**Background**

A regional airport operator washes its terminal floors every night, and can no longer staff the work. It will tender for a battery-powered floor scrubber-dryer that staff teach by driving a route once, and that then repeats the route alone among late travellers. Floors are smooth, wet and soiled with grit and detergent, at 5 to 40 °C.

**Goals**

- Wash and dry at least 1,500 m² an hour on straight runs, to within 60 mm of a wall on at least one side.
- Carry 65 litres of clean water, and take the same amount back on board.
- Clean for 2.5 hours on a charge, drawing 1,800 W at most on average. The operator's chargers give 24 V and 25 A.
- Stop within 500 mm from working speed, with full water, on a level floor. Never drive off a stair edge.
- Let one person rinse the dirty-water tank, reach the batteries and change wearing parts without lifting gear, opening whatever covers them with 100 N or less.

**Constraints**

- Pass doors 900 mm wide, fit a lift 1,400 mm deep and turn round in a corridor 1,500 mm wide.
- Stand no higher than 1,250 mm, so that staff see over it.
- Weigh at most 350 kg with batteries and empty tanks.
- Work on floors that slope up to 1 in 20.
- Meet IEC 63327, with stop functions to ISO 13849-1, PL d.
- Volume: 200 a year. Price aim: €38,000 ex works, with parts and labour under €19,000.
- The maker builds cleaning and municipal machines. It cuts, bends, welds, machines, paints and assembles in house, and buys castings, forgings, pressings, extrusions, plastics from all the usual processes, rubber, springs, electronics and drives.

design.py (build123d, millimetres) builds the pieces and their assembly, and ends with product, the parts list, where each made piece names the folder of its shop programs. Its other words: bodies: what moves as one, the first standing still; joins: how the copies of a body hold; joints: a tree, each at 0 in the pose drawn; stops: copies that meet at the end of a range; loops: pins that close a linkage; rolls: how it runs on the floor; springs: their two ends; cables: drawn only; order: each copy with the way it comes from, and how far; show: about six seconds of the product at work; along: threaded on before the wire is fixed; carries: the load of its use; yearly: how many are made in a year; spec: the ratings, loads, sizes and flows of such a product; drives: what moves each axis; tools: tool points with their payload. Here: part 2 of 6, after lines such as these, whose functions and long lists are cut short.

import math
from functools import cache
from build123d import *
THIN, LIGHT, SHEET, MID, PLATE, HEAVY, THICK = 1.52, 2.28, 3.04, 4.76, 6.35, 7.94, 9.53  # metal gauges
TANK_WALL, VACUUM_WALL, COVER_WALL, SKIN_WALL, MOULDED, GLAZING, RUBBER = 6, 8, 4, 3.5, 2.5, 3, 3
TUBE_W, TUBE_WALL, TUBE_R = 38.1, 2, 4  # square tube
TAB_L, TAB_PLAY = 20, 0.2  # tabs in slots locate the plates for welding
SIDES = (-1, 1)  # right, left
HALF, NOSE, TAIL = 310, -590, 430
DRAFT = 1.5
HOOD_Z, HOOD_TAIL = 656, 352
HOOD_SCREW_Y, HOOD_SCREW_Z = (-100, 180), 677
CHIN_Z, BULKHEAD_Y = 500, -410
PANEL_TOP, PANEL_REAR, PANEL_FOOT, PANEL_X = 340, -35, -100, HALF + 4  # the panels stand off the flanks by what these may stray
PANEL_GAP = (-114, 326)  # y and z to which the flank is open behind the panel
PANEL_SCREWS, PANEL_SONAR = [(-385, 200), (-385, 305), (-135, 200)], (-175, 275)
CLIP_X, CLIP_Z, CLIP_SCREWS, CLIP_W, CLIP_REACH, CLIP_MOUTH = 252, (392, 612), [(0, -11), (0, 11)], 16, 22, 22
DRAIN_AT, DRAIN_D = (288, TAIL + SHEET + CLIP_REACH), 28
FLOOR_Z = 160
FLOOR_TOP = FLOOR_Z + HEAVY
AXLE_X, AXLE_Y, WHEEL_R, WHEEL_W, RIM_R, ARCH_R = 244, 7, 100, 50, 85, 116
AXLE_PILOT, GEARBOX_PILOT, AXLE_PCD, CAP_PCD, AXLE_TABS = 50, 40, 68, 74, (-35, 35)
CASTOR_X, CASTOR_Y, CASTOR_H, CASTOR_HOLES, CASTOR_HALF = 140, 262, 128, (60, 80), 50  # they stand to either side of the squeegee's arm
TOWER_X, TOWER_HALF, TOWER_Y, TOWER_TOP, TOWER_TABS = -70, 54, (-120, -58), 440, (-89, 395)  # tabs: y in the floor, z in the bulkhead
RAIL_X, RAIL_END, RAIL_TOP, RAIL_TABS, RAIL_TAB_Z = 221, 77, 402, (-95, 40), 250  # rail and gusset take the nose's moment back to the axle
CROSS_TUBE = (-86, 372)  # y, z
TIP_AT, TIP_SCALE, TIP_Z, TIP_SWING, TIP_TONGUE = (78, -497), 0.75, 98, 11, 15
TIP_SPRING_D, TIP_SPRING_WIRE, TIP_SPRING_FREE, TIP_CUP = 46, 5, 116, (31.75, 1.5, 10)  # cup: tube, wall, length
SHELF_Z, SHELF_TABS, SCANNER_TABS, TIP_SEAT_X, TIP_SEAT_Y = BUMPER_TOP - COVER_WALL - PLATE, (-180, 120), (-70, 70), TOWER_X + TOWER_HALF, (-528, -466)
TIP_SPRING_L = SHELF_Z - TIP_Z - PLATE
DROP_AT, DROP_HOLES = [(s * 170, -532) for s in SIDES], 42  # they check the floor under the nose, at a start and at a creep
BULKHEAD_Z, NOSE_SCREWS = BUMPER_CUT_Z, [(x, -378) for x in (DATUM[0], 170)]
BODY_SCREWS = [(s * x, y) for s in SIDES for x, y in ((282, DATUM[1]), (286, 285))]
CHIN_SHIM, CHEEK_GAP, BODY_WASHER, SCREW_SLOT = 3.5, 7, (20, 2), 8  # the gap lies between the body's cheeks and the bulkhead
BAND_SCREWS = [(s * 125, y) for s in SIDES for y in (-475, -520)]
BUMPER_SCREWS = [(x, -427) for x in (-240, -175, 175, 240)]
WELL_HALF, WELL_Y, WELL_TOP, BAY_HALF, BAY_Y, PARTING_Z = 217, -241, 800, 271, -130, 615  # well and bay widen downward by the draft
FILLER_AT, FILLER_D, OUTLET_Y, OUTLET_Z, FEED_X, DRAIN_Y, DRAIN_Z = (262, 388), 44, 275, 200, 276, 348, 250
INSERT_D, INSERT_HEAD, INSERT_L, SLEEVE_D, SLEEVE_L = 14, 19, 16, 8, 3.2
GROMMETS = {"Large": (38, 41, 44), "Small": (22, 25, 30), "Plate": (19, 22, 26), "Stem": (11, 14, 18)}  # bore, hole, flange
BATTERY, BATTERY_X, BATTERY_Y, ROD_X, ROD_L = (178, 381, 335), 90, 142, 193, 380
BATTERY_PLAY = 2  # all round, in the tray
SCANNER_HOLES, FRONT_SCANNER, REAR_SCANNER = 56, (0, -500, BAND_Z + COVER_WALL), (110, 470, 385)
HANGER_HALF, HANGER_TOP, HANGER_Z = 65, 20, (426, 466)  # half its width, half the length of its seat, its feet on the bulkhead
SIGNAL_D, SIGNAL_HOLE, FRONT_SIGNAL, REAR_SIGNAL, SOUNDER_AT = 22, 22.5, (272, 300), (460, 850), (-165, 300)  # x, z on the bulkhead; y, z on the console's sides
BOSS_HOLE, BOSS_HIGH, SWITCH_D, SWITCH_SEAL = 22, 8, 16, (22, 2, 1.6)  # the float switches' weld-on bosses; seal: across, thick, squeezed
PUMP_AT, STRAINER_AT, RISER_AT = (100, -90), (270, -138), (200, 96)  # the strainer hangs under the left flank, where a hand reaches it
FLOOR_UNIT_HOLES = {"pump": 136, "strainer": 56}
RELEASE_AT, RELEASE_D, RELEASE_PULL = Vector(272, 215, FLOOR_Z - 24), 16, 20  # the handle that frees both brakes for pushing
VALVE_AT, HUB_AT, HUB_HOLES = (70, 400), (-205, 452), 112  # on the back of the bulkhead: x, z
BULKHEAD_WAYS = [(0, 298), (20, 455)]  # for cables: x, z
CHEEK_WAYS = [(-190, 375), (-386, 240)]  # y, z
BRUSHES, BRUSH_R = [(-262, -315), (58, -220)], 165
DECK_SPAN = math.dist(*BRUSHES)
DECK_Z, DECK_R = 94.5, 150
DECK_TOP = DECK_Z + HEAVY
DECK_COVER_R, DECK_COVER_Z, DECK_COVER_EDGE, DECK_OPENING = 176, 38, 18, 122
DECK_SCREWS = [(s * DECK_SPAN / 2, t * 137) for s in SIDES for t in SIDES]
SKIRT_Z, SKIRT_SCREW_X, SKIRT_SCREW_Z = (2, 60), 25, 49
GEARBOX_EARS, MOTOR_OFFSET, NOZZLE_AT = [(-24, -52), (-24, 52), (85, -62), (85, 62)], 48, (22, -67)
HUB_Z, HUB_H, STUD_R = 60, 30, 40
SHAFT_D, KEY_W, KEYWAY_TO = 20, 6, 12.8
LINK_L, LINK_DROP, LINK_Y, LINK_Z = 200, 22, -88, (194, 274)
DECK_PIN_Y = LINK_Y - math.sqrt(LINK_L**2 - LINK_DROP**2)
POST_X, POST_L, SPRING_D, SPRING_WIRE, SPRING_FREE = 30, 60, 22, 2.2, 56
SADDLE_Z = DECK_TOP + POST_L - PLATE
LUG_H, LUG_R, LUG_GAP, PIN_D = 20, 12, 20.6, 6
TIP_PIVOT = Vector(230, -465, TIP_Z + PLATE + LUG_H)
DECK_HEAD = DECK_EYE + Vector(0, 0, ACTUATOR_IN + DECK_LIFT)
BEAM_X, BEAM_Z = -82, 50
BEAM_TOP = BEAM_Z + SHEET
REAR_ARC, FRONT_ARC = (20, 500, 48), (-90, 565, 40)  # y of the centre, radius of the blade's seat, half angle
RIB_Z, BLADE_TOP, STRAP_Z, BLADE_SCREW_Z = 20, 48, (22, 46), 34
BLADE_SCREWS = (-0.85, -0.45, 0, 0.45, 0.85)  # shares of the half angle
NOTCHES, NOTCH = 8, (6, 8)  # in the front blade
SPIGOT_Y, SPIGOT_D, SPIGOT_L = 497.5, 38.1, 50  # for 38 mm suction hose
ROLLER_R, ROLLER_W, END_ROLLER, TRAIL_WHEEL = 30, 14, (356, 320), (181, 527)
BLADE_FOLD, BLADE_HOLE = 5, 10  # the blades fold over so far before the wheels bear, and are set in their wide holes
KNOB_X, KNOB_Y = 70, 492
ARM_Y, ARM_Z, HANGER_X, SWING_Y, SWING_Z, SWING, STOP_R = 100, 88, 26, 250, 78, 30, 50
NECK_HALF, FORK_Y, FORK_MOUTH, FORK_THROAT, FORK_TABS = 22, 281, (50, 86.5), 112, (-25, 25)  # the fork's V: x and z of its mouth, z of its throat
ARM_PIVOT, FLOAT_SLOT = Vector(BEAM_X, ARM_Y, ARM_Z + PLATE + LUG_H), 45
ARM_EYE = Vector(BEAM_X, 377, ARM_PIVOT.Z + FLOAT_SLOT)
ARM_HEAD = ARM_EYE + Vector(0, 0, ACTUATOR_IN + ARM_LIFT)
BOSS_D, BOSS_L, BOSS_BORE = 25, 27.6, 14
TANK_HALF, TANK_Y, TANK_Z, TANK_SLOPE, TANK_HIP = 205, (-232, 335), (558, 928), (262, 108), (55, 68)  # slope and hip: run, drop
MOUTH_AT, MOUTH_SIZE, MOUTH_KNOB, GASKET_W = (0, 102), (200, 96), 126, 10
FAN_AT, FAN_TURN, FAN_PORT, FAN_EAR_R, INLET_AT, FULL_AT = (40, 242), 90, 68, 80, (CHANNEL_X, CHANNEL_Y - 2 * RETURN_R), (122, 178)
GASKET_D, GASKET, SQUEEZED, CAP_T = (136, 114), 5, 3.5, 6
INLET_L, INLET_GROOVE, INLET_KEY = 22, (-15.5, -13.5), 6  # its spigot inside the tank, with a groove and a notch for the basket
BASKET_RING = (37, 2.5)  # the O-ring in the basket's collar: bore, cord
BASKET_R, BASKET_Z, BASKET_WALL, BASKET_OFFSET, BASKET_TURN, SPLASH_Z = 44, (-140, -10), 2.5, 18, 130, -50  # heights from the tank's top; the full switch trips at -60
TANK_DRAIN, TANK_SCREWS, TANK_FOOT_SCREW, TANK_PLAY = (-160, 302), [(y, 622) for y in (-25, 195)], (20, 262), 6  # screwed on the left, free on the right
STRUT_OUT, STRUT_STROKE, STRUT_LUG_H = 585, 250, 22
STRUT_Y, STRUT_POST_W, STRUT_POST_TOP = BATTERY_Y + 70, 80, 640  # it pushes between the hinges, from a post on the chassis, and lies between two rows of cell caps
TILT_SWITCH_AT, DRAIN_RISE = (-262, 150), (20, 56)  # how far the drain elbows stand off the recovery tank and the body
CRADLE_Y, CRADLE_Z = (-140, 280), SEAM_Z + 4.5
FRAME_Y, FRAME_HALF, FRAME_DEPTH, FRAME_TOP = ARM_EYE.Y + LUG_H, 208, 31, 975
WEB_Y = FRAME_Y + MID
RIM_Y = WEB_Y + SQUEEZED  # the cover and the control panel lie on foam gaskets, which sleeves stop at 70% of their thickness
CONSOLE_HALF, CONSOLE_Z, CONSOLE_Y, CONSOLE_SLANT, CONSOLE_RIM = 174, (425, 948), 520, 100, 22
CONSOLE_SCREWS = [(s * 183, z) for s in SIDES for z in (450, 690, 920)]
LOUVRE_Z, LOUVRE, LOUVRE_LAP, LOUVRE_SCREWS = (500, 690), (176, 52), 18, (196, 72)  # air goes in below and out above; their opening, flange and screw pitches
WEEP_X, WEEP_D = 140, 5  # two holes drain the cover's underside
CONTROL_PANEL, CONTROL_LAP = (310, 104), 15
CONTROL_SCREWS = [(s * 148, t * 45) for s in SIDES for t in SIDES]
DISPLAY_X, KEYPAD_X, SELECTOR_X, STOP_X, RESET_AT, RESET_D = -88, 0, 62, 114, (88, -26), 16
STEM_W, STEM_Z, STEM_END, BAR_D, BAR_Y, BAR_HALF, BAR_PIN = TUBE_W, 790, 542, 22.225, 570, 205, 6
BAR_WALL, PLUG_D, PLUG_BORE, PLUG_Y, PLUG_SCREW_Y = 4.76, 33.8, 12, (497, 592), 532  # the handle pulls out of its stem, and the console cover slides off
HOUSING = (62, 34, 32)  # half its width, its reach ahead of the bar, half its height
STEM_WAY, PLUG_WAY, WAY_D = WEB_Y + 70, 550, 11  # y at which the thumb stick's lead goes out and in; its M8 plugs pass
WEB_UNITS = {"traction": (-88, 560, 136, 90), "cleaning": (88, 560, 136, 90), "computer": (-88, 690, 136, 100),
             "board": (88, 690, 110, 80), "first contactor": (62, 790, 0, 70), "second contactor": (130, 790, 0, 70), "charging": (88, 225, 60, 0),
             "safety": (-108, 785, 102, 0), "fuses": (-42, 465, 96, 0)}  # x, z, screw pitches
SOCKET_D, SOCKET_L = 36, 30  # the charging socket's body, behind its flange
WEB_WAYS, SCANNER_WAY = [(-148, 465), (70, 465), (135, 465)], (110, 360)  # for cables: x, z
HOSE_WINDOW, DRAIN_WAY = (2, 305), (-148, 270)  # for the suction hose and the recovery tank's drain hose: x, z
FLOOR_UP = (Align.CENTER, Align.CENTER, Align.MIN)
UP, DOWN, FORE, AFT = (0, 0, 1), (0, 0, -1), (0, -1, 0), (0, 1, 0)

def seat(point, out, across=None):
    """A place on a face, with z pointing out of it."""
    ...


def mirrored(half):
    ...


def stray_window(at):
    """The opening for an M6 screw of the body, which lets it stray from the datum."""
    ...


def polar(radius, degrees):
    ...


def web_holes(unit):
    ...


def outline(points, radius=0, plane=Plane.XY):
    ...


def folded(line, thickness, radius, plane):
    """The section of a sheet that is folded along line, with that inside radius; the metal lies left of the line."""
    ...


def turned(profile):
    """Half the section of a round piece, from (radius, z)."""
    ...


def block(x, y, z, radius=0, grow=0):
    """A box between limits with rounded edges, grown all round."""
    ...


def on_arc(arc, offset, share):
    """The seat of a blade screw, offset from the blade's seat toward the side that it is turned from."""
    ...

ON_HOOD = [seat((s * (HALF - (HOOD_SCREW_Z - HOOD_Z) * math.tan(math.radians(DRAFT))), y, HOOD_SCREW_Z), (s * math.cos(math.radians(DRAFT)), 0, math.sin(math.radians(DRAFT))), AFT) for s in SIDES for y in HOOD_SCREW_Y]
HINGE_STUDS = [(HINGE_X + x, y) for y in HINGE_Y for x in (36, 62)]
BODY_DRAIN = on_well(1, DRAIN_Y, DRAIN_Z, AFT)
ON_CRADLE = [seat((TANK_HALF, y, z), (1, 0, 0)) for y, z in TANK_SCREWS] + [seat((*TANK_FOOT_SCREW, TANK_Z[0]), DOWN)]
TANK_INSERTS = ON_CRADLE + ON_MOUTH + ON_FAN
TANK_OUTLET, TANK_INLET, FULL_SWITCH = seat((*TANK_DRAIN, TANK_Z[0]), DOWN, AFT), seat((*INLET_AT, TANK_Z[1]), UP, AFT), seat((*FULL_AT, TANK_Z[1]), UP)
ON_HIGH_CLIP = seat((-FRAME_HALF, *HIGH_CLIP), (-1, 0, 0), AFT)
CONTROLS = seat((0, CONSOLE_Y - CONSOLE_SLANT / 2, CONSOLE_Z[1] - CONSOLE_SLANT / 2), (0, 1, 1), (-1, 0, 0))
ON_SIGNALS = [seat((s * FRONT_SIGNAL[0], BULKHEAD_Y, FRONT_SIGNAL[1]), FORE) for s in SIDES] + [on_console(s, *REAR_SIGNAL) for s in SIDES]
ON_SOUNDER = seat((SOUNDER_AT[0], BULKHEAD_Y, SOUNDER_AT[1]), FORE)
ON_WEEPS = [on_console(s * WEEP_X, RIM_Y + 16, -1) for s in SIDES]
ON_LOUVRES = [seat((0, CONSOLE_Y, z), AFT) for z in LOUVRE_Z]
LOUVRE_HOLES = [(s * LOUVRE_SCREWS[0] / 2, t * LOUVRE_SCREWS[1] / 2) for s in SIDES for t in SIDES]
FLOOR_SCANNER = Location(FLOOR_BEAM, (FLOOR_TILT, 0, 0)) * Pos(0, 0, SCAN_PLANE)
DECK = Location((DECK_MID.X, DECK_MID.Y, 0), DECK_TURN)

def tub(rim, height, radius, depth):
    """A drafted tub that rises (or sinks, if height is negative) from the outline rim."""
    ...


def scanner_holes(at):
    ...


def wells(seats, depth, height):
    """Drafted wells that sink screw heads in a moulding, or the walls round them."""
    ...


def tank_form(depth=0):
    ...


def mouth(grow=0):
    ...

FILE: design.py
def make_recovery_tank():
    """An arm goes in at the mouth, to rinse it and to pull off the float's cage and the basket; it drains through its floor."""
    wall = VACUUM_WALL + 1
    with BuildPart() as tank:
        add(tank_form())
        add(tank_form(VACUUM_WALL), mode=Mode.SUBTRACT)
        extrude(Pos(*MOUTH_AT, TANK_Z[1]) * mouth(), wall, dir=DOWN, mode=Mode.SUBTRACT)
        for at, d in ((Pos(*FAN_AT, TANK_Z[1]), FAN_PORT), (TANK_INLET, SPIGOT_D), (FULL_SWITCH, BOSS_HOLE), (TANK_OUTLET, 25)):
            with Locations(at):
                Hole(d / 2, wall)
        with Locations(*TANK_INSERTS):
            CounterSinkHole(INSERT_D / 2, INSERT_HEAD / 2, wall, 90)
    return tank.part


def make_debris_basket():
    """Its collar's O-ring drops into the groove of the inlet's spigot, whose axis is z. The jet strikes the splash plate, above the full level, and is turned toward +x, away from
    the suction motor; the back is closed. Air leaves by the upper slots, and water falls past the plate and drains by the lower ones."""
    (z0, z1), r, t, neck = BASKET_Z, BASKET_R, BASKET_WALL, SPIGOT_D / 2 + 0.2
    groove, (bore, cord) = sum(INLET_GROOVE) / 2, BASKET_RING
    with BuildPart() as basket:
        with Locations((BASKET_OFFSET, 0, z0)):
            Cylinder(r, z1 - z0, align=FLOOR_UP)
            with Locations((0, 0, t)):
                Cylinder(r - t, z1 - z0, align=FLOOR_UP, mode=Mode.SUBTRACT)
        for low, high in ((z0 + t + 2, -98), (-94, SPLASH_Z - 4), (SPLASH_Z, z1 - 4)):
            with Locations((BASKET_OFFSET, 0, low)):
                with PolarLocations(r, 11, -70, 140, endpoint=True):
                    Box(4 * t, 5, high - low, align=FLOOR_UP, mode=Mode.SUBTRACT)
        with BuildSketch(Plane.XY.offset(SPLASH_Z), Plane.XY.offset(-INLET_L)):  # splash plate and lid
            with Locations((BASKET_OFFSET, 0)):
                Circle(r - t / 2)
            split(bisect_by=Plane.YZ.offset(neck + 5), keep=Keep.BOTTOM)
        extrude(amount=-t)
        with Locations((0, 0, -INLET_L)):
            Hole(SPIGOT_D / 2 - 1.5, t)
        revolve(turned([(neck, -INLET_L), (neck + 5, -INLET_L), (neck + 5, z1), (neck + 0.6, z1), (neck, z1 - 1)]), Axis.Z)
        add(ring(2 * neck - 2, bore + 2 * cord - 0.6, groove - 1.6, groove + 1.6), mode=Mode.SUBTRACT)
        add(Rot(0, 0, 180 - BASKET_TURN) * inlet_key(-0.3))
    return basket.part


def make_basket_ring():
    bore, cord = BASKET_RING
    with BuildPart() as seal:
        Torus((bore + cord) / 2, cord / 2)
    return seal.part


def inlet_key(play=0):
    return block((-SPIGOT_D / 2 - 1, 2 - SPIGOT_D / 2 + play), (-INLET_KEY / 2 - play, INLET_KEY / 2 + play), (-INLET_L - 1, 3.5 - INLET_L + play))


def make_tank_cradle():
    lean, top = math.tan(math.radians(DRAFT)), HOOD_SCREW_Z + 14
    wall = lambda z: (HALF - COVER_WALL - (z - HOOD_Z) * lean, z)
    half = lambda x: [(x + SHEET, TANK_Z[0] - SHEET), (x + SHEET, CRADLE_Z), wall(CRADLE_Z), wall(top)]
    with BuildPart() as cradle:
        extrude(folded([(-x, z) for x, z in half(TANK_HALF + TANK_PLAY)[::-1]] + half(TANK_HALF), SHEET, 3, Plane.XZ.offset(-CRADLE_Y[0])), CRADLE_Y[1] - CRADLE_Y[0], dir=AFT)
        with BuildSketch(Plane(ON_CRADLE[0]), Plane(ON_CRADLE[2])):
            SlotCenterToCenter(SCREW_SLOT, 6.6)
        extrude(amount=5, mode=Mode.SUBTRACT)
        with Locations(ON_CRADLE[1], *[seat((x, y, CRADLE_Z), UP) for x, y in HINGE_STUDS]):
            Hole(3.3, 5)
        with Locations(*ON_HOOD):
            Hole(2.75, 10)
    return cradle.part


def make_tank_gasket():
    with BuildPart() as gasket:
        with BuildSketch():
            Circle(GASKET_D[0] / 2)
            Circle(GASKET_D[1] / 2, mode=Mode.SUBTRACT)
        extrude(amount=GASKET)
    return gasket.part


def make_lid_gasket():
    with BuildPart() as gasket:
        with BuildSketch():
            add(mouth(GASKET_W + 1))
            add(mouth(1), mode=Mode.SUBTRACT)
        extrude(amount=GASKET)
    return gasket.part


def make_tank_cap():
    """A clear lid on the mouth. No hose hangs on it: it lifts straight out through the hatch by its middle knob."""
    with BuildPart() as cap:
        with BuildSketch():
            add(mouth(GASKET_W + 2))
            SlotCenterToCenter(2 * MOUTH_KNOB, 30)
            with Locations(*[(s * MOUTH_KNOB, 0) for s in SIDES]):
                Circle(4, mode=Mode.SUBTRACT)
            Circle(3.1, mode=Mode.SUBTRACT)
        extrude(amount=CAP_T)
    return cap.part


def make_clip_plate():
    """Carries a drain hose's clip at the body's rear corner; z stands out of the tail and x points outboard."""
    x = DRAIN_AT[0] - CLIP_X
    shape = [(-12, -22), (12, -22), (x + 12, -12), (x + 12, 12), (12, 22), (-12, 22)]
    return plate(shape, SHEET, [(*p, 6.6) for p in CLIP_SCREWS] + [(x, 0, 5)], 5)


def console_form(depth=0):
    (z0, z1), lean = CONSOLE_Z, math.tan(math.radians(DRAFT))
    with BuildPart() as form:
        with BuildSketch(Plane((0, RIM_Y, (z0 + z1) / 2), (1, 0, 0), AFT)):
            Rectangle(2 * (CONSOLE_HALF - depth), z1 - z0 - 2 * depth)
        extrude(amount=CONSOLE_Y - RIM_Y - depth, taper=DRAFT)
        split(bisect_by=Plane(CONTROLS).offset(-depth), keep=Keep.BOTTOM)
        fillet([e for e in form.edges() if e.center().Y > RIM_Y + 1], 14 - depth)
    return form.part


def console_rim():
    with BuildSketch() as rim:
        with Locations((0, sum(CONSOLE_Z) / 2)):
            RectangleRounded(2 * (CONSOLE_HALF + CONSOLE_RIM), CONSOLE_Z[1] - CONSOLE_Z[0] + 2 * CONSOLE_RIM, 20)
    return rim.face()


def console_openings():
    """For the handle's stem and the louvres, in x and z."""
    with BuildSketch() as holes:
        with Locations((0, STEM_Z)):
            RectangleRounded(STEM_W + 6, STEM_W + 6, 5)
        with Locations(*[(0, z) for z in LOUVRE_Z]):
            RectangleRounded(*LOUVRE, 6)
    return holes.sketch


def control_opening():
    with BuildSketch() as opening:
        RectangleRounded(CONTROL_PANEL[0] - 2 * CONTROL_LAP, CONTROL_PANEL[1] - 2 * CONTROL_LAP, 8)
    return opening.face()


def make_console_cover():
    with BuildPart() as cover:
        add(console_form())
        extrude(Plane.XZ.offset(-RIM_Y) * console_rim(), SKIN_WALL, dir=AFT)
        add(console_form(SKIN_WALL), mode=Mode.SUBTRACT)
        extrude(Plane.XZ.offset(-CONSOLE_Y) * console_openings(), 10, both=True, mode=Mode.SUBTRACT)
        extrude(CONTROLS * control_opening(), SKIN_WALL + 1, both=True, mode=Mode.SUBTRACT)
        with Locations(*[seat((x, RIM_Y, z), AFT) for x, z in CONSOLE_SCREWS]):
            Hole(2.75, SKIN_WALL + 1)
        with Locations(*ON_WEEPS):
            Hole(WEEP_D / 2, SKIN_WALL + 1)
        with Locations(*[CONTROLS * Pos(p) for p in CONTROL_SCREWS], *[at * Pos(p) for at in ON_LOUVRES for p in LOUVRE_HOLES]):
            Hole(2.25, SKIN_WALL + 1)
        with Locations(*ON_SIGNALS[2:]):
            Hole(SIGNAL_HOLE / 2, SKIN_WALL + 1)
    return cover.part


def gasket(outside, opening, sleeves=()):
    """A frame of foam, whose holes grip the sleeves."""
    with BuildPart() as frame:
        with BuildSketch():
            add(outside)
            add(opening, mode=Mode.SUBTRACT)
            for at in sleeves:
                with Locations(at):
                    Circle(SLEEVE_D / 2 - 0.2, mode=Mode.SUBTRACT)
        extrude(amount=GASKET)
    return frame.part


def make_console_gasket():
    z0, z1 = CONSOLE_Z
    return gasket(console_rim(), outline(mirrored([(CONSOLE_HALF - 2, z0 + 2), (CONSOLE_HALF - 2, z1 - 2)]), 12), CONSOLE_SCREWS)


def make_control_gasket():
    x, y = (v / 2 for v in CONTROL_PANEL)
    return gasket(outline(mirrored([(x, -y), (x, y)]), 8), control_opening(), CONTROL_SCREWS)


def make_stem_seal():
    """It hugs the handle's stem, where this leaves the cover."""
    square = lambda half, radius: outline(mirrored([(half, -half), (half, half)]), radius)
    return gasket(square(STEM_W / 2 + 15, 8), square(STEM_W / 2 - 2, TUBE_R - 2))


def make_control_panel():
    with BuildPart() as panel:
        with BuildSketch():
            RectangleRounded(*CONTROL_PANEL, 8)
            with Locations(*CONTROL_SCREWS):
                Circle(2.25, mode=Mode.SUBTRACT)
            with Locations((DISPLAY_X, 0)):
                RectangleRounded(88.6, 58.6, 1, mode=Mode.SUBTRACT)
            with Locations((KEYPAD_X, 0)):
                SlotOverall(24, 8, mode=Mode.SUBTRACT)  # the keypad's tail
            with Locations((SELECTOR_X, 0), (STOP_X, 0)):
                Circle(11.15, mode=Mode.SUBTRACT)  # IEC 60947-5-1, 22 mm
            with Locations(RESET_AT):
                Circle(RESET_D / 2, mode=Mode.SUBTRACT)
            with Locations((SELECTOR_X, 11)):
                Rectangle(3.2, 4, mode=Mode.SUBTRACT)
        extrude(amount=LIGHT)
    return panel.part


ON_BAR = [seat((s * 40, BAR_D / 2, 0), AFT) for s in SIDES]
ON_HOUSING = seat((40, -14, HOUSING[2] - (HOUSING[1] - 14) * math.tan(math.radians(DRAFT))), (0, math.sin(math.radians(DRAFT)), math.cos(math.radians(DRAFT))))


def housing_form(depth=0):
    """Covers the handle's plug between the grips; the bar lies along x through its origin."""
    half, front, high = HOUSING
    with BuildPart() as form:
        with BuildSketch(Plane((0, -front, 0), (1, 0, 0), AFT)):
            RectangleRounded(2 * (half - depth), 2 * (high - depth), 12 - depth)
        extrude(amount=front + PLUG_Y[1] + 6 - BAR_Y - depth, taper=DRAFT)
        fillet(form.edges().group_by(Axis.Y)[-1], 7 - depth)
        add(wells(ON_BAR, depth, 30), mode=Mode.SUBTRACT)
    return form.part


def make_handle_housing():
    r = BAR_D / 2 + 0.3
    with BuildPart() as housing:
        add(housing_form())
        add(housing_form(MOULDED), mode=Mode.SUBTRACT)
        with BuildSketch(Plane.YZ.offset(54), Plane.YZ.offset(-70)):  # notches for the bar
            Circle(r)
            add(outline([(0, -r), (0, r), (-40, r + 1), (-40, -r - 1)]))
        extrude(amount=16, mode=Mode.SUBTRACT)
        with Locations(*ON_BAR):
            Hole(2.75, 5)
        with Locations(ON_HOUSING):
            Hole(8, 5)
    return housing.part


# ---- Chassis: one weldment


def tabs_on(edge, along, way, host, upright=False):
    """Tabs for plate(), on the edge at that coordinate; they end 1 inside a plate of the thickness host."""
    out = sorted((edge, edge + way * (host - 1)))
    return [(out, (p - TAB_L / 2, p + TAB_L / 2))[::1 if upright else -1] for p in along]


def slot(thickness, turn=0):
    """The slot for a tab of a plate that runs along y, or is turned from there."""
    with BuildSketch() as shape:
        Rectangle(thickness + TAB_PLAY, TAB_L + TAB_PLAY, rotation=turn)
    return shape.face()


def plate(points, thickness, holes=(), radius=0, tabs=(), windows=()):
    """A flat piece from its outline, its holes (x, y, diameter), its tabs (x and y limits) and the faces of other openings."""
    with BuildPart() as piece:
        with BuildSketch():
            add(outline(points, radius))
            for (x0, x1), (y0, y1) in tabs:
                add(outline([(x0, y0), (x1, y0), (x1, y1), (x0, y1)]))
            for x, y, d in holes:
                with Locations((x, y)):
                    Circle(d / 2, mode=Mode.SUBTRACT)
            for window in windows:
                add(window, mode=Mode.SUBTRACT)
        extrude(amount=thickness)
    return piece.part


def lug(height, radius, hole, thickness, foot=None, tabs=()):
    """A round-ended lug whose hole is the origin and whose foot lies height below it."""
    with BuildPart() as piece:
        with BuildSketch():
            add(outline([(-(foot or radius), -height), (foot or radius, -height), (radius, 0), (-radius, 0)]))
            for (x0, x1), (y0, y1) in tabs:
                add(outline([(x0, y0), (x1, y0), (x1, y1), (x0, y1)]))
            Circle(radius)
            Circle(hole / 2, mode=Mode.SUBTRACT)
        extrude(amount=thickness)
    return piece.part


def floor_unit_holes(unit, at):
    return [(at[0] + s * FLOOR_UNIT_HOLES[unit] / 2, at[1]) for s in SIDES]


def make_floor_plate():
    half = [(222, -125), (238, -152), (PANEL_X, -152), (PANEL_X, -92), (AXLE_X + 8, -80), (AXLE_X + 8, 112), (302, 128), (302, 320), (FRAME_HALF + 8, 332), (FRAME_HALF + 8, WEB_Y + 10)]
    holes = [(s * ROD_X, BATTERY_Y, 9) for s in SIDES] + [(s * RISER_AT[0], RISER_AT[1], GROMMETS["Plate"][1]) for s in SIDES]
    holes += [(x, y, 5) for x, y in floor_unit_holes("pump", PUMP_AT) + floor_unit_holes("strainer", STRAINER_AT)]
    with BuildPart() as floor:
        add(plate(mirrored(half), HEAVY, holes, 6))
        with BuildSketch():
            with Locations((BEAM_X, ARM_EYE.Y + 19)):
                RectangleRounded(52, 110, 6)  # the squeegee's actuator passes
            add([stray_window(at) for at in BODY_SCREWS])
            for s in SIDES:
                with Locations(*[(s * (AXLE_X - HEAVY / 2), AXLE_Y + y) for y in AXLE_TABS], (TOWER_X + s * (TOWER_HALF - HEAVY / 2), TOWER_TABS[0]), (BEAM_X + s * (HANGER_X - HEAVY / 2), ARM_Y)):
                    add(slot(HEAVY))
                with Locations(*[(s * (RAIL_X - PLATE / 2), y) for y in RAIL_TABS]):
                    add(slot(PLATE))
            with Locations(*[(BEAM_X + x, FORK_Y + PLATE / 2) for x in FORK_TABS]):
                add(slot(PLATE, 90))
        extrude(amount=HEAVY, mode=Mode.SUBTRACT)
    return floor.part


def make_axle_plate():
    with BuildPart() as piece:
        add(lug(FLOOR_Z - WHEEL_R, 50, AXLE_PILOT + 0.4, HEAVY, 62, tabs_on(WHEEL_R - FLOOR_Z, AXLE_TABS, -1, HEAVY)))
        with PolarLocations(AXLE_PCD / 2, 4, 45):
            Hole(3.3)
        add(block((-11, 11), (0, 60), (0, HEAVY)), mode=Mode.SUBTRACT)  # the motor's shaft comes in from below
    return piece.part


def make_castor_bracket():
    with BuildPart() as bracket:
        extrude(folded(mirrored([(-CASTOR_HALF, FLOOR_Z - CASTOR_H), (-CASTOR_HALF, 0)]), MID, 5, Plane.XZ), 55, both=True)
        with GridLocations(*CASTOR_HOLES, 2, 2):
            Hole(4.5)
    return bracket.part


def tube_hole(play=0.5):
    """The cross tube lies on its sill."""
    with BuildSketch() as hole:
        with Locations((CROSS_TUBE[0], CROSS_TUBE[1] + play / 2)):
            RectangleRounded(TUBE_W + play, TUBE_W + play, TUBE_R)
    return hole.face()


def make_tower_cheek():
    front, (y0, y1) = BULKHEAD_Y + MID, TOWER_Y
    shape = [(y0, FLOOR_TOP), (y1, FLOOR_TOP), (y1, RAIL_TOP), (-140, TOWER_TOP), (front, TOWER_TOP), (front, BULKHEAD_Z), (-364, BULKHEAD_Z), (-364, 300), (-339, 325), (-150, 325), (y0, 295)]
    holes = [(LINK_Y, z, 8) for z in LINK_Z] + [(DECK_HEAD.Y, DECK_HEAD.Z, 24)] + [(*way, GROMMETS["Plate"][1]) for way in CHEEK_WAYS]
    return plate(shape, HEAVY, holes, tabs=tabs_on(FLOOR_TOP, TOWER_TABS[:1], -1, HEAVY) + tabs_on(front, TOWER_TABS[1:], -1, MID, True), windows=[tube_hole()])


GUSSET = [(TOWER_Y[0], FLOOR_TOP), (RAIL_END, FLOOR_TOP), (RAIL_END, FLOOR_TOP + 22), (TOWER_Y[1], RAIL_TOP), (TOWER_Y[0], RAIL_TOP)]


def gusset_window():
    return outline([(-95, 200), (35, 200), (-50, 330), (-95, 330)], 12)


def make_side_gusset():
    """On the right, where the brush motor leaves no room for a rail."""
    return plate(GUSSET, PLATE, tabs=tabs_on(FLOOR_TOP, RAIL_TABS, -1, HEAVY), windows=[tube_hole(), gusset_window()])


def make_side_rail():
    front = BULKHEAD_Y + MID
    shape = [*GUSSET, (front, 322), (front, BULKHEAD_Z), (TOWER_Y[0], BULKHEAD_Z)]
    tabs = tabs_on(FLOOR_TOP, RAIL_TABS, -1, HEAVY) + tabs_on(front, [RAIL_TAB_Z], -1, MID, True)
    return plate(shape, PLATE, tabs=tabs, windows=[tube_hole(), gusset_window(), outline([(-370, 206), (-135, 206), (-135, 355), (-370, 292)], 15)])


def square_tube(length):
    with BuildPart() as tube:
        with BuildSketch():
            RectangleRounded(TUBE_W, TUBE_W, TUBE_R)
            RectangleRounded(TUBE_W - 2 * TUBE_WALL, TUBE_W - 2 * TUBE_WALL, TUBE_R - TUBE_WALL, mode=Mode.SUBTRACT)
        extrude(amount=length)
    return tube.part


def make_cross_tube():
    return square_tube(2 * RAIL_X)


def make_centring_fork():
    """As the squeegee rises, the V leads its arm to the middle, and the throat keeps it there."""
    (x, z), throat = FORK_MOUTH, NECK_HALF + 0.5
    half = [(throat, 136), (throat, FORK_THROAT), (x, z), (x + 9, z), (x + 9, z + 24), (44, FLOOR_Z)]
    return plate(mirrored(half), PLATE, tabs=tabs_on(FLOOR_Z, FORK_TABS, 1, HEAVY))


def make_strut_post():
    """The strut presses its top against the body's right flank, where that meets the pull of the hinges."""
    half = STRUT_POST_W / 2
    return plate(mirrored([(half, FLOOR_TOP), (half, STRUT_POST_TOP)]), MID)


def make_strut_lug():
    return lug(STRUT_LUG_H, LUG_R, 6, PLATE)


def make_release_lug():
    return lug(FLOOR_Z - RELEASE_AT.Z, 16, RELEASE_D, MID)


def make_tower_bridge():
    return plate(mirrored([(TOWER_HALF - HEAVY, -25), (TOWER_HALF - HEAVY, 25)]), HEAVY)


def make_actuator_lug():
    return lug(LUG_H, LUG_R, PIN_D + 0.3, MID)


def make_arm_hanger():
    return lug(FLOOR_Z - ARM_PIVOT.Z, 14, 8, HEAVY, 24, tabs_on(ARM_PIVOT.Z - FLOOR_Z, [0], -1, HEAVY))

def make_bulkhead():
    top, flange = CHIN_Z - CHIN_SHIM - MID, BULKHEAD_Y + 44
    with BuildPart() as bulkhead:
        extrude(folded([(-PANEL_X, flange), (-PANEL_X, BULKHEAD_Y), (PANEL_X, BULKHEAD_Y), (PANEL_X, flange)], MID, 5, Plane.XY.offset(BULKHEAD_Z)), PANEL_GAP[1] - 4 - BULKHEAD_Z, dir=UP)
        web = mirrored([(290, BULKHEAD_Z + 1), (290, top - 16), (BAY_HALF - 20, top - 8)])
        extrude(outline(web, plane=Plane.XZ.offset(-BULKHEAD_Y)), MID, dir=AFT)
        extrude(folded([(flange + 10, top + MID), (BULKHEAD_Y, top + MID), (BULKHEAD_Y, top - 10)], MID, 5, Plane.YZ), BAY_HALF - 20, both=True)
        with BuildSketch(Plane.XY.offset(top)):
            add([stray_window(at) for at in NOSE_SCREWS])
        extrude(amount=MID, mode=Mode.SUBTRACT)
        with BuildSketch(Plane.XZ.offset(-BULKHEAD_Y)):
            with Locations(*[(TOWER_X + s * (TOWER_HALF - HEAVY / 2), TOWER_TABS[1]) for s in SIDES]):
                add(slot(HEAVY))
            with Locations((RAIL_X - PLATE / 2, RAIL_TAB_Z)):
                add(slot(PLATE))
            with Locations(*[(x, SHELF_Z + PLATE / 2) for x in SHELF_TABS]):
                add(slot(PLATE, 90))
            with Locations(*[(x, FRONT_SCANNER[2] + MID / 2) for x in SCANNER_TABS]):
                add(slot(MID, 90))
            with Locations(*[(s * (HANGER_HALF - MID / 2), sum(HANGER_Z) / 2) for s in SIDES]):
                add(slot(MID))
        extrude(amount=-MID, mode=Mode.SUBTRACT)
        with Locations(*ON_SIGNALS[:2], ON_SOUNDER):
            Hole(SIGNAL_HOLE / 2, 5)
        with Locations(*[seat((s * PANEL_X, y, z), (s, 0, 0)) for s in SIDES for y, z in PANEL_SCREWS[:2]]):
            Hole(2.5, 5)
        for x, z, d in [(*way, GROMMETS["Small"][1]) for way in BULKHEAD_WAYS] + [(x + s * pitch / 2, z, 5) for (x, z), pitch in ((VALVE_AT, 56), (HUB_AT, HUB_HOLES)) for s in SIDES]:
            with Locations(seat((x, BULKHEAD_Y, z), FORE)):
                Hole(d / 2, 5)
    return bulkhead.part


def make_scanner_shelf():
    return plate(mirrored([(60, -550), (142, -535), (142, BULKHEAD_Y)]), MID, [(x, y, 5) for x, y in BAND_SCREWS] + [(x, y, 5.5) for x, y in scanner_holes(FRONT_SCANNER)],
                 tabs=tabs_on(BULKHEAD_Y, SCANNER_TABS, 1, MID))


def make_scanner_hanger():
    """A channel that holds the floor scanner by its top, at z = 0; the legs reach back to the bulkhead."""
    own = lambda y, z: tuple((FLOOR_SCANNER.inverse() * Pos(0, y, z)).position)[1:]
    (z0, z1), tab = HANGER_Z, BULKHEAD_Y + MID - 1
    t0, t1 = ((z0 + z1 + s * TAB_L) / 2 for s in SIDES)
    foot = [own(*p) for p in ((BULKHEAD_Y, z1), (BULKHEAD_Y, t1), (tab, t1), (tab, t0), (BULKHEAD_Y, t0), (BULKHEAD_Y, z0))]
    side = [(-HANGER_TOP, 10), (HANGER_TOP, 10), (HANGER_TOP, -12), *foot, (-HANGER_TOP, -36)]
    with BuildPart() as hanger:
        extrude(folded(mirrored([(HANGER_HALF, -120), (HANGER_HALF, MID)]), MID, 5, Plane.XZ), 150, both=True)
        extrude(outline(side, plane=Plane.YZ), 100, both=True, mode=Mode.INTERSECT)
        with Locations(*pair(SCANNER_HOLES)):
            Hole(2.75, 10)
    return hanger.part


DROP_SCREWS = [(x + s * DROP_HOLES / 2, y) for x, y in DROP_AT for s in SIDES]


def make_bumper_shelf():
    holes = [(x, y, 5) for x, y in BUMPER_SCREWS + DROP_SCREWS] + [(x, y, 12) for x, y in BAND_SCREWS]
    slots = [Pos(TIP_PIVOT.X, TIP_PIVOT.Y + s * (HANGER_X - HEAVY / 2)) * slot(HEAVY, 90) for s in SIDES] + [Pos(TIP_SEAT_X - PLATE / 2, TIP_AT[1]) * slot(PLATE)]
    return plate(mirrored([(200, -545), (250, -502), (262, -470), (262, BULKHEAD_Y)]), PLATE, holes, tabs=tabs_on(BULKHEAD_Y, SHELF_TABS, 1, MID), windows=slots)


def make_tip_lug():
    height = SHELF_Z - TIP_PIVOT.Z
    return lug(height, 14, 8, HEAVY, 17, tabs_on(-height, [0], -1, PLATE))


def make_tip_seat():
    """A rib under the shelf. The arm's tongue runs in its window, whose sill bears the spring's preload and whose head stops the way up."""
    (y0, y1), y, swing = TIP_SEAT_Y, TIP_AT[1], math.radians(TIP_SWING)
    head = TIP_PIVOT.Z - LUG_H / math.cos(swing) + (TIP_PIVOT.X - TIP_SEAT_X + PLATE) * math.tan(swing)
    shape = [(BULKHEAD_Y, BULKHEAD_Z), (BULKHEAD_Y, SHELF_Z), (y0, SHELF_Z), (y0, TIP_Z - 14), (y1, TIP_Z - 14), (y1, BULKHEAD_Z - 26), (y1 + 26, BULKHEAD_Z)]
    window = outline([(y - TIP_TONGUE - 1, TIP_Z), (y + TIP_TONGUE + 1, TIP_Z), (y + TIP_TONGUE + 1, head), (y - TIP_TONGUE - 1, head)])
    return plate(shape, PLATE, tabs=tabs_on(SHELF_Z, [y], 1, PLATE), windows=[window])


TIP_BOLTS = [(TIP_AT[0] + s * TIP_SCALE * CASTOR_HOLES[0] / 2, TIP_AT[1] + t * TIP_SCALE * CASTOR_HOLES[1] / 2) for s in SIDES for t in SIDES]


def make_tip_arm():
    """It lies across the nose, with the castor under it and the spring over the castor."""
    x, y = TIP_AT
    edge = lambda s: [(TIP_PIVOT.X + 22, TIP_PIVOT.Y + s * 42), (TIP_PIVOT.X - 25, TIP_PIVOT.Y + s * 42), (x + 40, y + s * 42), (x - 40, y + s * 42), (x - 58, y + s * TIP_TONGUE), (TIP_SEAT_X - 18, y + s * TIP_TONGUE)]
    holes = [(*p, 6) for p in TIP_BOLTS] + [(*p, 12) for p in BAND_SCREWS[2:]]  # the band screws' driver passes
    return plate(edge(1) + edge(-1)[::-1], PLATE, holes, 5)


def make_spring_cup():
    return coil(*TIP_CUP)


def coil(d, wire, length):
    """The room that a compression spring takes as it is fitted."""
    with BuildPart() as spring:
        with BuildSketch():
            Circle(d / 2)
            Circle(d / 2 - wire, mode=Mode.SUBTRACT)
        extrude(amount=length)
    return spring.part


def make_tip_spring():
    return coil(TIP_SPRING_D, TIP_SPRING_WIRE, TIP_SPRING_L)


def make_rear_shelf():
    x, y, _ = REAR_SCANNER
    return plate([(x - 50, WEB_Y), (x + 50, WEB_Y), (x + 44, y + 30), (x - 44, y + 30)], MID, [(*p, 5.5) for p in scanner_holes(REAR_SCANNER)])


def make_panel_post():
    y, z = PANEL_SCREWS[2]
    return plate([(y - 12, FLOOR_TOP), (y + 15, FLOOR_TOP), (y + 15, z + 12), (y - 12, z + 12)], MID, [(y, z, 5)])


def make_battery_tray():
    x, y, high, r = BATTERY_X + BATTERY[0] / 2 + BATTERY_PLAY + SHEET, BATTERY[1] / 2 + BATTERY_PLAY + SHEET, 40, 3
    with BuildPart() as tray:
        extrude(folded([(-x, high), (-x, 0), (x, 0), (x, high)], SHEET, r, Plane.XZ), y - 12, both=True)
        extrude(folded([(-y, high), (-y, 0), (y, 0), (y, high)], SHEET, r, Plane.YZ), x - 12, both=True)
    return tray.part


def make_battery_bar():
    return plate(mirrored([(ROD_X + 12, -16), (ROD_X + 12, 16)]), PLATE, [(s * ROD_X, 0, 9) for s in SIDES], 5)


def make_console_frame():
    front = FRAME_Y - FRAME_DEPTH
    holes = [(*way, GROMMETS["Large"][1]) for way in WEB_WAYS] + [(*SCANNER_WAY, GROMMETS["Small"][1]), ((BODY_DRAIN * Pos(0, 0, DRAIN_RISE[1])).position.X, DRAIN_Z, DRAIN_D + 6), (*DRAIN_WAY, DRAIN_D + 22), (*WEB_UNITS["charging"][:2], SOCKET_D + 1)]
    holes += [(x, z, 5) for x, z in CONSOLE_SCREWS] + [(x, z, 3 if unit == "board" else 5) for unit in WEB_UNITS for x, z in web_holes(unit)]
    with BuildPart() as frame:
        extrude(folded([(FRAME_HALF, front), (FRAME_HALF, WEB_Y), (-FRAME_HALF, WEB_Y), (-FRAME_HALF, front)], MID, 5, Plane.XY.offset(FLOOR_TOP)), FRAME_TOP - FLOOR_TOP, dir=UP)
        with BuildSketch(Plane.XZ.offset(-WEB_Y)):
            with Locations((BEAM_X, ARM_HEAD.Z - 13)):
                RectangleRounded(58, 220, 6, align=(Align.CENTER, Align.MAX))  # the actuator's motor
            with Locations(HOSE_WINDOW):
                RectangleRounded(76, 170, 25)
            for x, z, d in holes:
                with Locations((x, z)):
                    Circle(d / 2)
        extrude(amount=MID, mode=Mode.SUBTRACT)
        with Locations(ON_HIGH_CLIP):
            Hole(2.5, MID + 1)
    return frame.part


def make_handle_stem():
    length = STEM_END - WEB_Y
    with BuildPart() as stem:
        add(square_tube(length))
        with Locations(seat((STEM_W / 2, 0, STEM_WAY - WEB_Y), (1, 0, 0))):
            Hole(GROMMETS["Stem"][1] / 2, 4)
        with Locations(seat((0, 0, PLUG_SCREW_Y - WEB_Y), (1, 0, 0))):
            Hole(3.3, STEM_W)
    return stem.part


PLUG_L = PLUG_Y[1] - PLUG_Y[0]
HANDLE_PLUG = [(PLUG_BORE / 2, 0), (PLUG_D / 2 - 1.5, 0), (PLUG_D / 2, 1.5), (PLUG_D / 2, PLUG_L), (PLUG_BORE / 2, PLUG_L)]


def on_plug(y, out):
    return seat(Vector(out) * PLUG_D / 2 + Vector(0, 0, y - PLUG_Y[0]), out)


def make_handle_plug():
    with BuildPart() as plug:
        revolve(turned(HANDLE_PLUG), Axis.Z)
        for y, out, d, depth in ((BAR_Y, (1, 0, 0), 22.5, PLUG_D), (BAR_Y, FORE, BAR_PIN, PLUG_D), (PLUG_SCREW_Y, (1, 0, 0), 6, PLUG_D), (PLUG_WAY, (1, 0, 0), WAY_D, PLUG_D / 2 - 1)):
            with Locations(on_plug(y, out)):
                Hole(d / 2, depth + 1)
    return plug.part


def make_grip_bar():
    with BuildPart() as bar:
        with BuildSketch(Plane.YZ):
            Circle(BAR_D / 2)
            Circle(BAR_D / 2 - BAR_WALL, mode=Mode.SUBTRACT)
        extrude(amount=BAR_HALF, both=True)
        Hole(BAR_PIN / 2, BAR_D)
        with Locations(*ON_BAR):
            Hole(2.5, 8)
    return bar.part


# ---- Wheels: z runs outward along the axle from the axle plate

BEARING_Z, BEARING_W, BEARING_D = 20, 13, (30, 55)  # 6006
BEARING_END = BEARING_Z + 2 * BEARING_W
CAP_Z, CAP_HUB, CAP_FLANGE, CAP_BUSH = 53, 15, 8, 12
# The gearbox's pilot stands in this recess of the spindle, so that both have one axis; rubber bushes in the drive cap take up what is left
SPINDLE_RECESS = [(GEARBOX_PILOT / 2 + 0.5, -7.5), (GEARBOX_PILOT / 2 + 0.02, -7), (GEARBOX_PILOT / 2 + 0.02, -2), (11, -2)]
SPINDLE = [SPINDLE_RECESS[0], (AXLE_PILOT / 2 - 0.5, -7.5), (AXLE_PILOT / 2, -7), (AXLE_PILOT / 2, 0), (43, 0), (43, 8), (18.5, 8), (18.5, BEARING_Z), (15, BEARING_Z),
           (15, BEARING_END), (14.3, BEARING_END), (14.3, BEARING_END + 1.6), (15, BEARING_END + 1.6), (15, 50), (14, 51), (11, 51)]
WHEEL_CENTRE = [(24.5, 16), (RIM_R - 1, 16), (RIM_R, 17), (RIM_R, 65), (RIM_R - 1, 66), (75, 66), (70, CAP_Z), (28.3, CAP_Z), (27.49, CAP_Z - 0.8), (27.49, BEARING_Z), (24.5, BEARING_Z)]  # the bore is 55 N7
DRIVE_CAP = [(24.5, BEARING_END), (26.5, BEARING_END), (27, BEARING_END + 0.5), (27, CAP_Z), (47, CAP_Z), (47, CAP_Z + CAP_FLANGE), (19, CAP_Z + CAP_FLANGE), (19, CAP_Z + CAP_HUB - 1),
             (18, CAP_Z + CAP_HUB), (SHAFT_D / 2, CAP_Z + CAP_HUB), (SHAFT_D / 2, CAP_Z), (24.5, CAP_Z)]


def make_spindle():
    with BuildPart() as spindle:
        revolve(turned(SPINDLE + SPINDLE_RECESS[:0:-1]), Axis.Z)
        with PolarLocations(AXLE_PCD / 2, 4, 45):
            Hole(3.3)
    return spindle.part


def make_wheel_centre():
    with BuildPart() as centre:
        revolve(turned(WHEEL_CENTRE), Axis.Z)
        with Locations((0, 0, CAP_Z)):
            with PolarLocations(CAP_PCD / 2, 4, 45):
                Hole(3, 13)
                Hole(2.5, 17)
        with PolarLocations(58, 8, 22.5):
            Hole(10)
    return centre.part


def keyway(z, length):
    return block((0, KEYWAY_TO), (-KEY_W / 2, KEY_W / 2), (z, z + length))  # DIN 6885


def make_drive_cap():
    with BuildPart() as cap:
        revolve(turned(DRIVE_CAP), Axis.Z)
        add(keyway(CAP_Z, CAP_HUB), mode=Mode.SUBTRACT)
        with PolarLocations(CAP_PCD / 2, 4, 45):
            Hole(CAP_BUSH / 2)
    return cap.part



BRUSH_HUB = [(SHAFT_D / 2, 0), (54, 0), (55, 1), (55, 10), (22, 10), (22, HUB_H - 1), (21, HUB_H), (SHAFT_D / 2 + 0.5, HUB_H), (SHAFT_D / 2, HUB_H - 0.5)]
PIN_GRIP = LUG_GAP + 2 * MID + 0.4
ACTUATOR_PIN = [(0, 2.5), (5, 2.5), (5, 0), (PIN_D / 2, 0), (PIN_D / 2, -PIN_GRIP), (2.5, -PIN_GRIP), (2.5, -PIN_GRIP - 0.8), (PIN_D / 2, -PIN_GRIP - 0.8),
                (PIN_D / 2, -PIN_GRIP - 2.5), (2.5, -PIN_GRIP - 3), (0, -PIN_GRIP - 3)]


def stadium(z, radius):
    with BuildSketch() as shape:
        SlotCenterToCenter(DECK_SPAN, 2 * radius)
    return Pos(0, 0, z) * shape.face()


def make_deck_plate():
    with BuildPart() as deck:
        with BuildSketch():
            add(DECK * stadium(0, DECK_R))
            with Locations(*[DECK * Pos(p) for p in DECK_SCREWS]):
                Circle(2.5, mode=Mode.SUBTRACT)
            with Locations(*[(TOWER_X + s * POST_X, DECK_PIN_Y) for s in SIDES]):
                Circle(4, mode=Mode.SUBTRACT)
            with Locations(*[(TOWER_X + s * (TOWER_HALF - THICK / 2), DECK_PIN_Y) for s in SIDES]):
                add(slot(THICK), mode=Mode.SUBTRACT)
            with Locations(*BRUSHES):
                Circle(25.2, mode=Mode.SUBTRACT)
                with Locations(*GEARBOX_EARS):
                    Circle(4.5, mode=Mode.SUBTRACT)
                with Locations(NOZZLE_AT):
                    Circle(5, mode=Mode.SUBTRACT)
        extrude(amount=HEAVY)
    return deck.part


def make_deck_lug():
    y, top = DECK_PIN_Y, LINK_Z[1] - LINK_DROP + 16
    return plate([(y - 42, DECK_TOP), (y + 42, DECK_TOP), (y + 16, top - 6), (y + 8, top), (y - 8, top), (y - 16, top - 6)], THICK, [(y, z - LINK_DROP, 8) for z in LINK_Z],
                 tabs=tabs_on(DECK_TOP, [y], -1, HEAVY))


def make_deck_link():
    with BuildPart() as link:
        with BuildSketch():
            SlotCenterToCenter(LINK_L, 28)
            with GridLocations(LINK_L, 0, 2, 1):
                Circle(6, mode=Mode.SUBTRACT)
        extrude(amount=PLATE)
    return link.part


def make_saddle():
    return plate(mirrored([(POST_X + 13, -19), (POST_X + 13, 19)]), PLATE, [(s * POST_X, 0, 10.3) for s in SIDES], 6)


def make_deck_spring():
    return coil(SPRING_D, SPRING_WIRE, SADDLE_Z - DECK_TOP)


def make_actuator_pin():
    with BuildPart() as pin:
        revolve(turned(ACTUATOR_PIN), Axis.Z)
    return pin.part


def make_brush_hub():
    with BuildPart() as hub:
        revolve(turned(BRUSH_HUB), Axis.Z)
        add(keyway(0, HUB_H), mode=Mode.SUBTRACT)
        with PolarLocations(STUD_R, 3):
            Hole(3)
    return hub.part


def deck_cover_form(depth=0):
    return tub(stadium(DECK_COVER_Z, DECK_COVER_R - depth), DECK_TOP + SKIN_WALL - DECK_COVER_Z, DECK_COVER_EDGE, depth)


def make_deck_cover():
    with BuildPart() as cover:
        add(deck_cover_form())
        add(deck_cover_form(SKIN_WALL), mode=Mode.SUBTRACT)
        extrude(stadium(0, DECK_OPENING), 200, dir=UP, mode=Mode.SUBTRACT)
        with Locations(*[(x, y, DECK_TOP) for x, y in DECK_SCREWS]):
            Hole(2.75, SKIN_WALL + 1)
        with Locations(*ON_SKIRT):
            Hole(3, 12)
    return cover.part


SKIRT_R = DECK_COVER_R - 0.75  # the band squeezes the rubber by a sixth
ON_SKIRT = [seat((s * SKIRT_SCREW_X, t * (SKIRT_R + RUBBER + THIN), SKIRT_SCREW_Z), (0, t, 0)) for t in SIDES for s in SIDES]


def round_the_deck(inside, thickness, z):
    """A strip that runs round the cover; its ends meet at the back."""
    with BuildPart() as piece:
        with BuildSketch(Plane.XY.offset(z[0])):
            SlotCenterToCenter(DECK_SPAN, 2 * (inside + thickness))
            SlotCenterToCenter(DECK_SPAN, 2 * inside, mode=Mode.SUBTRACT)
            with Locations((0, inside)):
                Rectangle(4, 20, mode=Mode.SUBTRACT)
        extrude(amount=z[1] - z[0])
        with Locations(*ON_SKIRT):
            Hole(3, 10)
    return piece.part


def make_deck_skirt():
    return round_the_deck(SKIRT_R, RUBBER, SKIRT_Z)


def make_skirt_band():
    return round_the_deck(SKIRT_R + RUBBER, THIN, (SKIRT_SCREW_Z - 9, SKIRT_SCREW_Z + 9))


# ---- Squeegee: arms and beam are drawn about their common middle, x = 0, so that the blades' drag lies straight behind the pin

PIVOT_BOSS = [(BOSS_BORE / 2, 0), (BOSS_D / 2 - 0.5, 0), (BOSS_D / 2, 0.5), (BOSS_D / 2, BOSS_L), (BOSS_BORE / 2, BOSS_L)]
BEAM_BOSS = [(4, 0), (11, 0), (11, SWING_Z - BEAM_TOP - 0.5), (10.5, SWING_Z - BEAM_TOP), (4, SWING_Z - BEAM_TOP)]
ROLLER = [(4.1, -1.4), (8, -1.4), (10, 0), (ROLLER_R - 2, 0), (ROLLER_R, 2), (ROLLER_R, ROLLER_W - 2), (ROLLER_R - 2, ROLLER_W), (4.1, ROLLER_W)]


def make_lift_arm():
    return plate(mirrored([(42, ARM_Y - 22), (42, ARM_Y + 40), (30, SWING_Y - 10), (NECK_HALF - 2, SWING_Y + 18), (NECK_HALF - 2, ARM_EYE.Y + 16)]), PLATE, [(0, SWING_Y, BOSS_D + 0.3), (0, SWING_Y - STOP_R, 8)], 5)


def make_arm_ear():
    return lug(LUG_H, 14, 12, PLATE, 17)


def make_float_lug():
    """The actuator lifts by the slot's top; run out, it leaves the squeegee free to follow the floor."""
    with BuildPart() as piece:
        add(lug(LUG_H + FLOAT_SLOT, LUG_R, PIN_D, MID))
        with BuildSketch():
            with Locations((0, -FLOAT_SLOT / 2)):
                SlotCenterToCenter(FLOAT_SLOT, PIN_D + 0.6, rotation=90)
        extrude(amount=MID, mode=Mode.SUBTRACT)
    return piece.part


def make_pivot_boss():
    with BuildPart() as boss:
        revolve(turned(PIVOT_BOSS), Axis.Z)
    return boss.part


def make_swing_arm():
    end = KNOB_Y + 18
    shape = mirrored([(44, SWING_Y - 66), (44, SWING_Y - 30), (NECK_HALF, SWING_Y + 10), (NECK_HALF, 370), (40, 415), (KNOB_X + 20, 445), (KNOB_X + 20, end), (KNOB_X - 20, end), (KNOB_X - 28, 462)])
    with BuildPart() as arm:
        add(plate(shape, PLATE, [(0, SWING_Y, 10)], 10))
        with BuildSketch():
            half = SWING - math.degrees(0.5 / STOP_R)
            with BuildLine(mode=Mode.PRIVATE) as way:
                CenterArc((0, SWING_Y), STOP_R, 270 - half, 2 * half)
            SlotArc(way.edge(), 14)  # its ends stop the swing
            with Locations(*[(s * KNOB_X, end) for s in SIDES]):
                SlotCenterToCenter(2 * (end - KNOB_Y), 9, rotation=90)  # a beam that snags pulls out of them
        extrude(amount=PLATE, mode=Mode.SUBTRACT)
    return arm.part


def make_beam_plate():
    (rear_y, rear_r, rear_a), (front_y, front_r, front_a) = REAR_ARC, FRONT_ARC
    (x0, y0), (x1, y1) = polar(rear_r + 8, 89.4 - rear_a), polar(front_r - 8, 89.4 - front_a)
    with BuildPart() as beam:
        with BuildSketch():
            with BuildLine():
                ThreePointArc((x0, rear_y + y0), (0, rear_y + rear_r + 8), (-x0, rear_y + y0))
                ThreePointArc((x1, front_y + y1), (0, front_y + front_r - 8), (-x1, front_y + y1))
                for s in SIDES:
                    Line((s * x0, rear_y + y0), (s * x1, front_y + y1))
            make_face()
            with Locations(*[(s * END_ROLLER[0], END_ROLLER[1]) for s in SIDES]):
                with Locations((0, 8)):
                    SlotCenterToCenter(16, 26, rotation=90)
                Circle(3.1, mode=Mode.SUBTRACT)
            with Locations((0, SPIGOT_Y)):
                Circle(SPIGOT_D / 2 - 1.5, mode=Mode.SUBTRACT)
        extrude(amount=SHEET)
    return beam.part


def strip(arc, offset, thickness, z, hole, notches=0):
    """A strip rolled to the arc, from offset outward, with the blade screws' holes."""
    y, radius, half = arc
    with BuildPart() as piece:
        section = outline([(radius + offset + u, v) for u, v in ((0, z[0]), (thickness, z[0]), (thickness, z[1]), (0, z[1]))], plane=Plane.XZ)
        revolve(Pos(0, y) * Rot(0, 0, 90 - half) * section, Axis((0, y, 0), UP), 2 * half)
        with Locations(*[on_arc(arc, 1, share) for share in BLADE_SCREWS]):
            Hole(hole / 2, 10)
        for k in range(notches):
            with Locations(on_arc(arc, 1, (2 * k + 1) / notches - 1) * Pos(0, BLADE_SCREW_Z)):
                Box(NOTCH[0], 2 * NOTCH[1], 20, mode=Mode.SUBTRACT)  # lets the water in
    return piece.part


def make_rear_rib():
    return strip(REAR_ARC, -MID, MID, (RIB_Z, BEAM_Z), 5)


def make_front_rib():
    return strip(FRONT_ARC, 0, MID, (RIB_Z, BEAM_Z), 5)


def make_rear_blade():
    return strip(REAR_ARC, 0, RUBBER, (0, BLADE_TOP), BLADE_HOLE)


def make_front_blade():
    return strip(FRONT_ARC, -RUBBER, RUBBER, (0, BLADE_TOP), BLADE_HOLE, NOTCHES)


def make_rear_strap():
    return strip(REAR_ARC, RUBBER, THIN, STRAP_Z, 6)


def make_front_strap():
    return strip(FRONT_ARC, -RUBBER - THIN, THIN, STRAP_Z, 6)


def make_beam_boss():
    with BuildPart() as boss:
        revolve(turned(BEAM_BOSS), Axis.Z)
    return boss.part


def make_spigot():
    with BuildPart() as spigot:
        with BuildSketch():
            Circle(SPIGOT_D / 2)
            Circle(SPIGOT_D / 2 - 1.5, mode=Mode.SUBTRACT)
        extrude(amount=SPIGOT_L)
    return spigot.part


def make_wheel_lug():
    y = TRAIL_WHEEL[1]
    return plate([(y - 68, BEAM_TOP), (y - 26, BEAM_TOP), (y - 12, 17), (y + 13, 17), (y + 13, 42), (y - 18, 76), (y - 68, 68)], PLATE, [(y, ROLLER_R + BLADE_FOLD, 6)])


def make_roller():
    with BuildPart() as roller:
        revolve(turned(ROLLER), Axis.Z)
    return roller.part


# ---- Standard parts

BUTTON_HEADS = {4: (7.6, 2.2, 2.5), 5: (9.5, 2.75, 3), 6: (10.5, 3.3, 4), 8: (14, 4.4, 5)}  # ISO 7380: across, high, key
NUTS = {4: (7, 5), 5: (8, 6.2), 6: (10, 7), 8: (13, 9.2), 10: (16, 11.4)}  # across flats, high
SHOULDER_SCREWS = {8: (6, 11, 13, 5.5, 4), 10: (8, 13, 16, 7, 5), 12: (10, 16, 18, 9, 6)}  # ISO 7379: thread, its length, head, its height, key


def screw(d, length, head, key=0):
    """A shank under a head given as (radius, z) from the shank outward and up."""
    top = head[-1][1]
    with BuildPart() as piece:
        revolve(turned([(0, -length), (d / 2 - 0.12 * d, -length), (d / 2, 0.12 * d - length), *head, (0, top)]), Axis.Z)
        if key:
            with BuildSketch(Plane.XY.offset(top)):
                RegularPolygon(key / 2, 6, major_radius=False)
            extrude(amount=-0.45 * key, mode=Mode.SUBTRACT)
    return piece.part


@cache
def make_button_screw(d, length):
    across, high, key = BUTTON_HEADS[d]
    return screw(d, length, [(d / 2, 0), (across / 2, 0), (across / 2, 0.15 * high), (0.44 * across, 0.45 * high), (0.21 * across, high)], key)


def make_cap_screw(d, length):
    r = {6: 5, 8: 6.5}[d]
    return screw(d, length, [(d / 2, 0), (r, 0), (r, 0.9 * d), (0.9 * r, d)], {6: 5, 8: 6}[d])
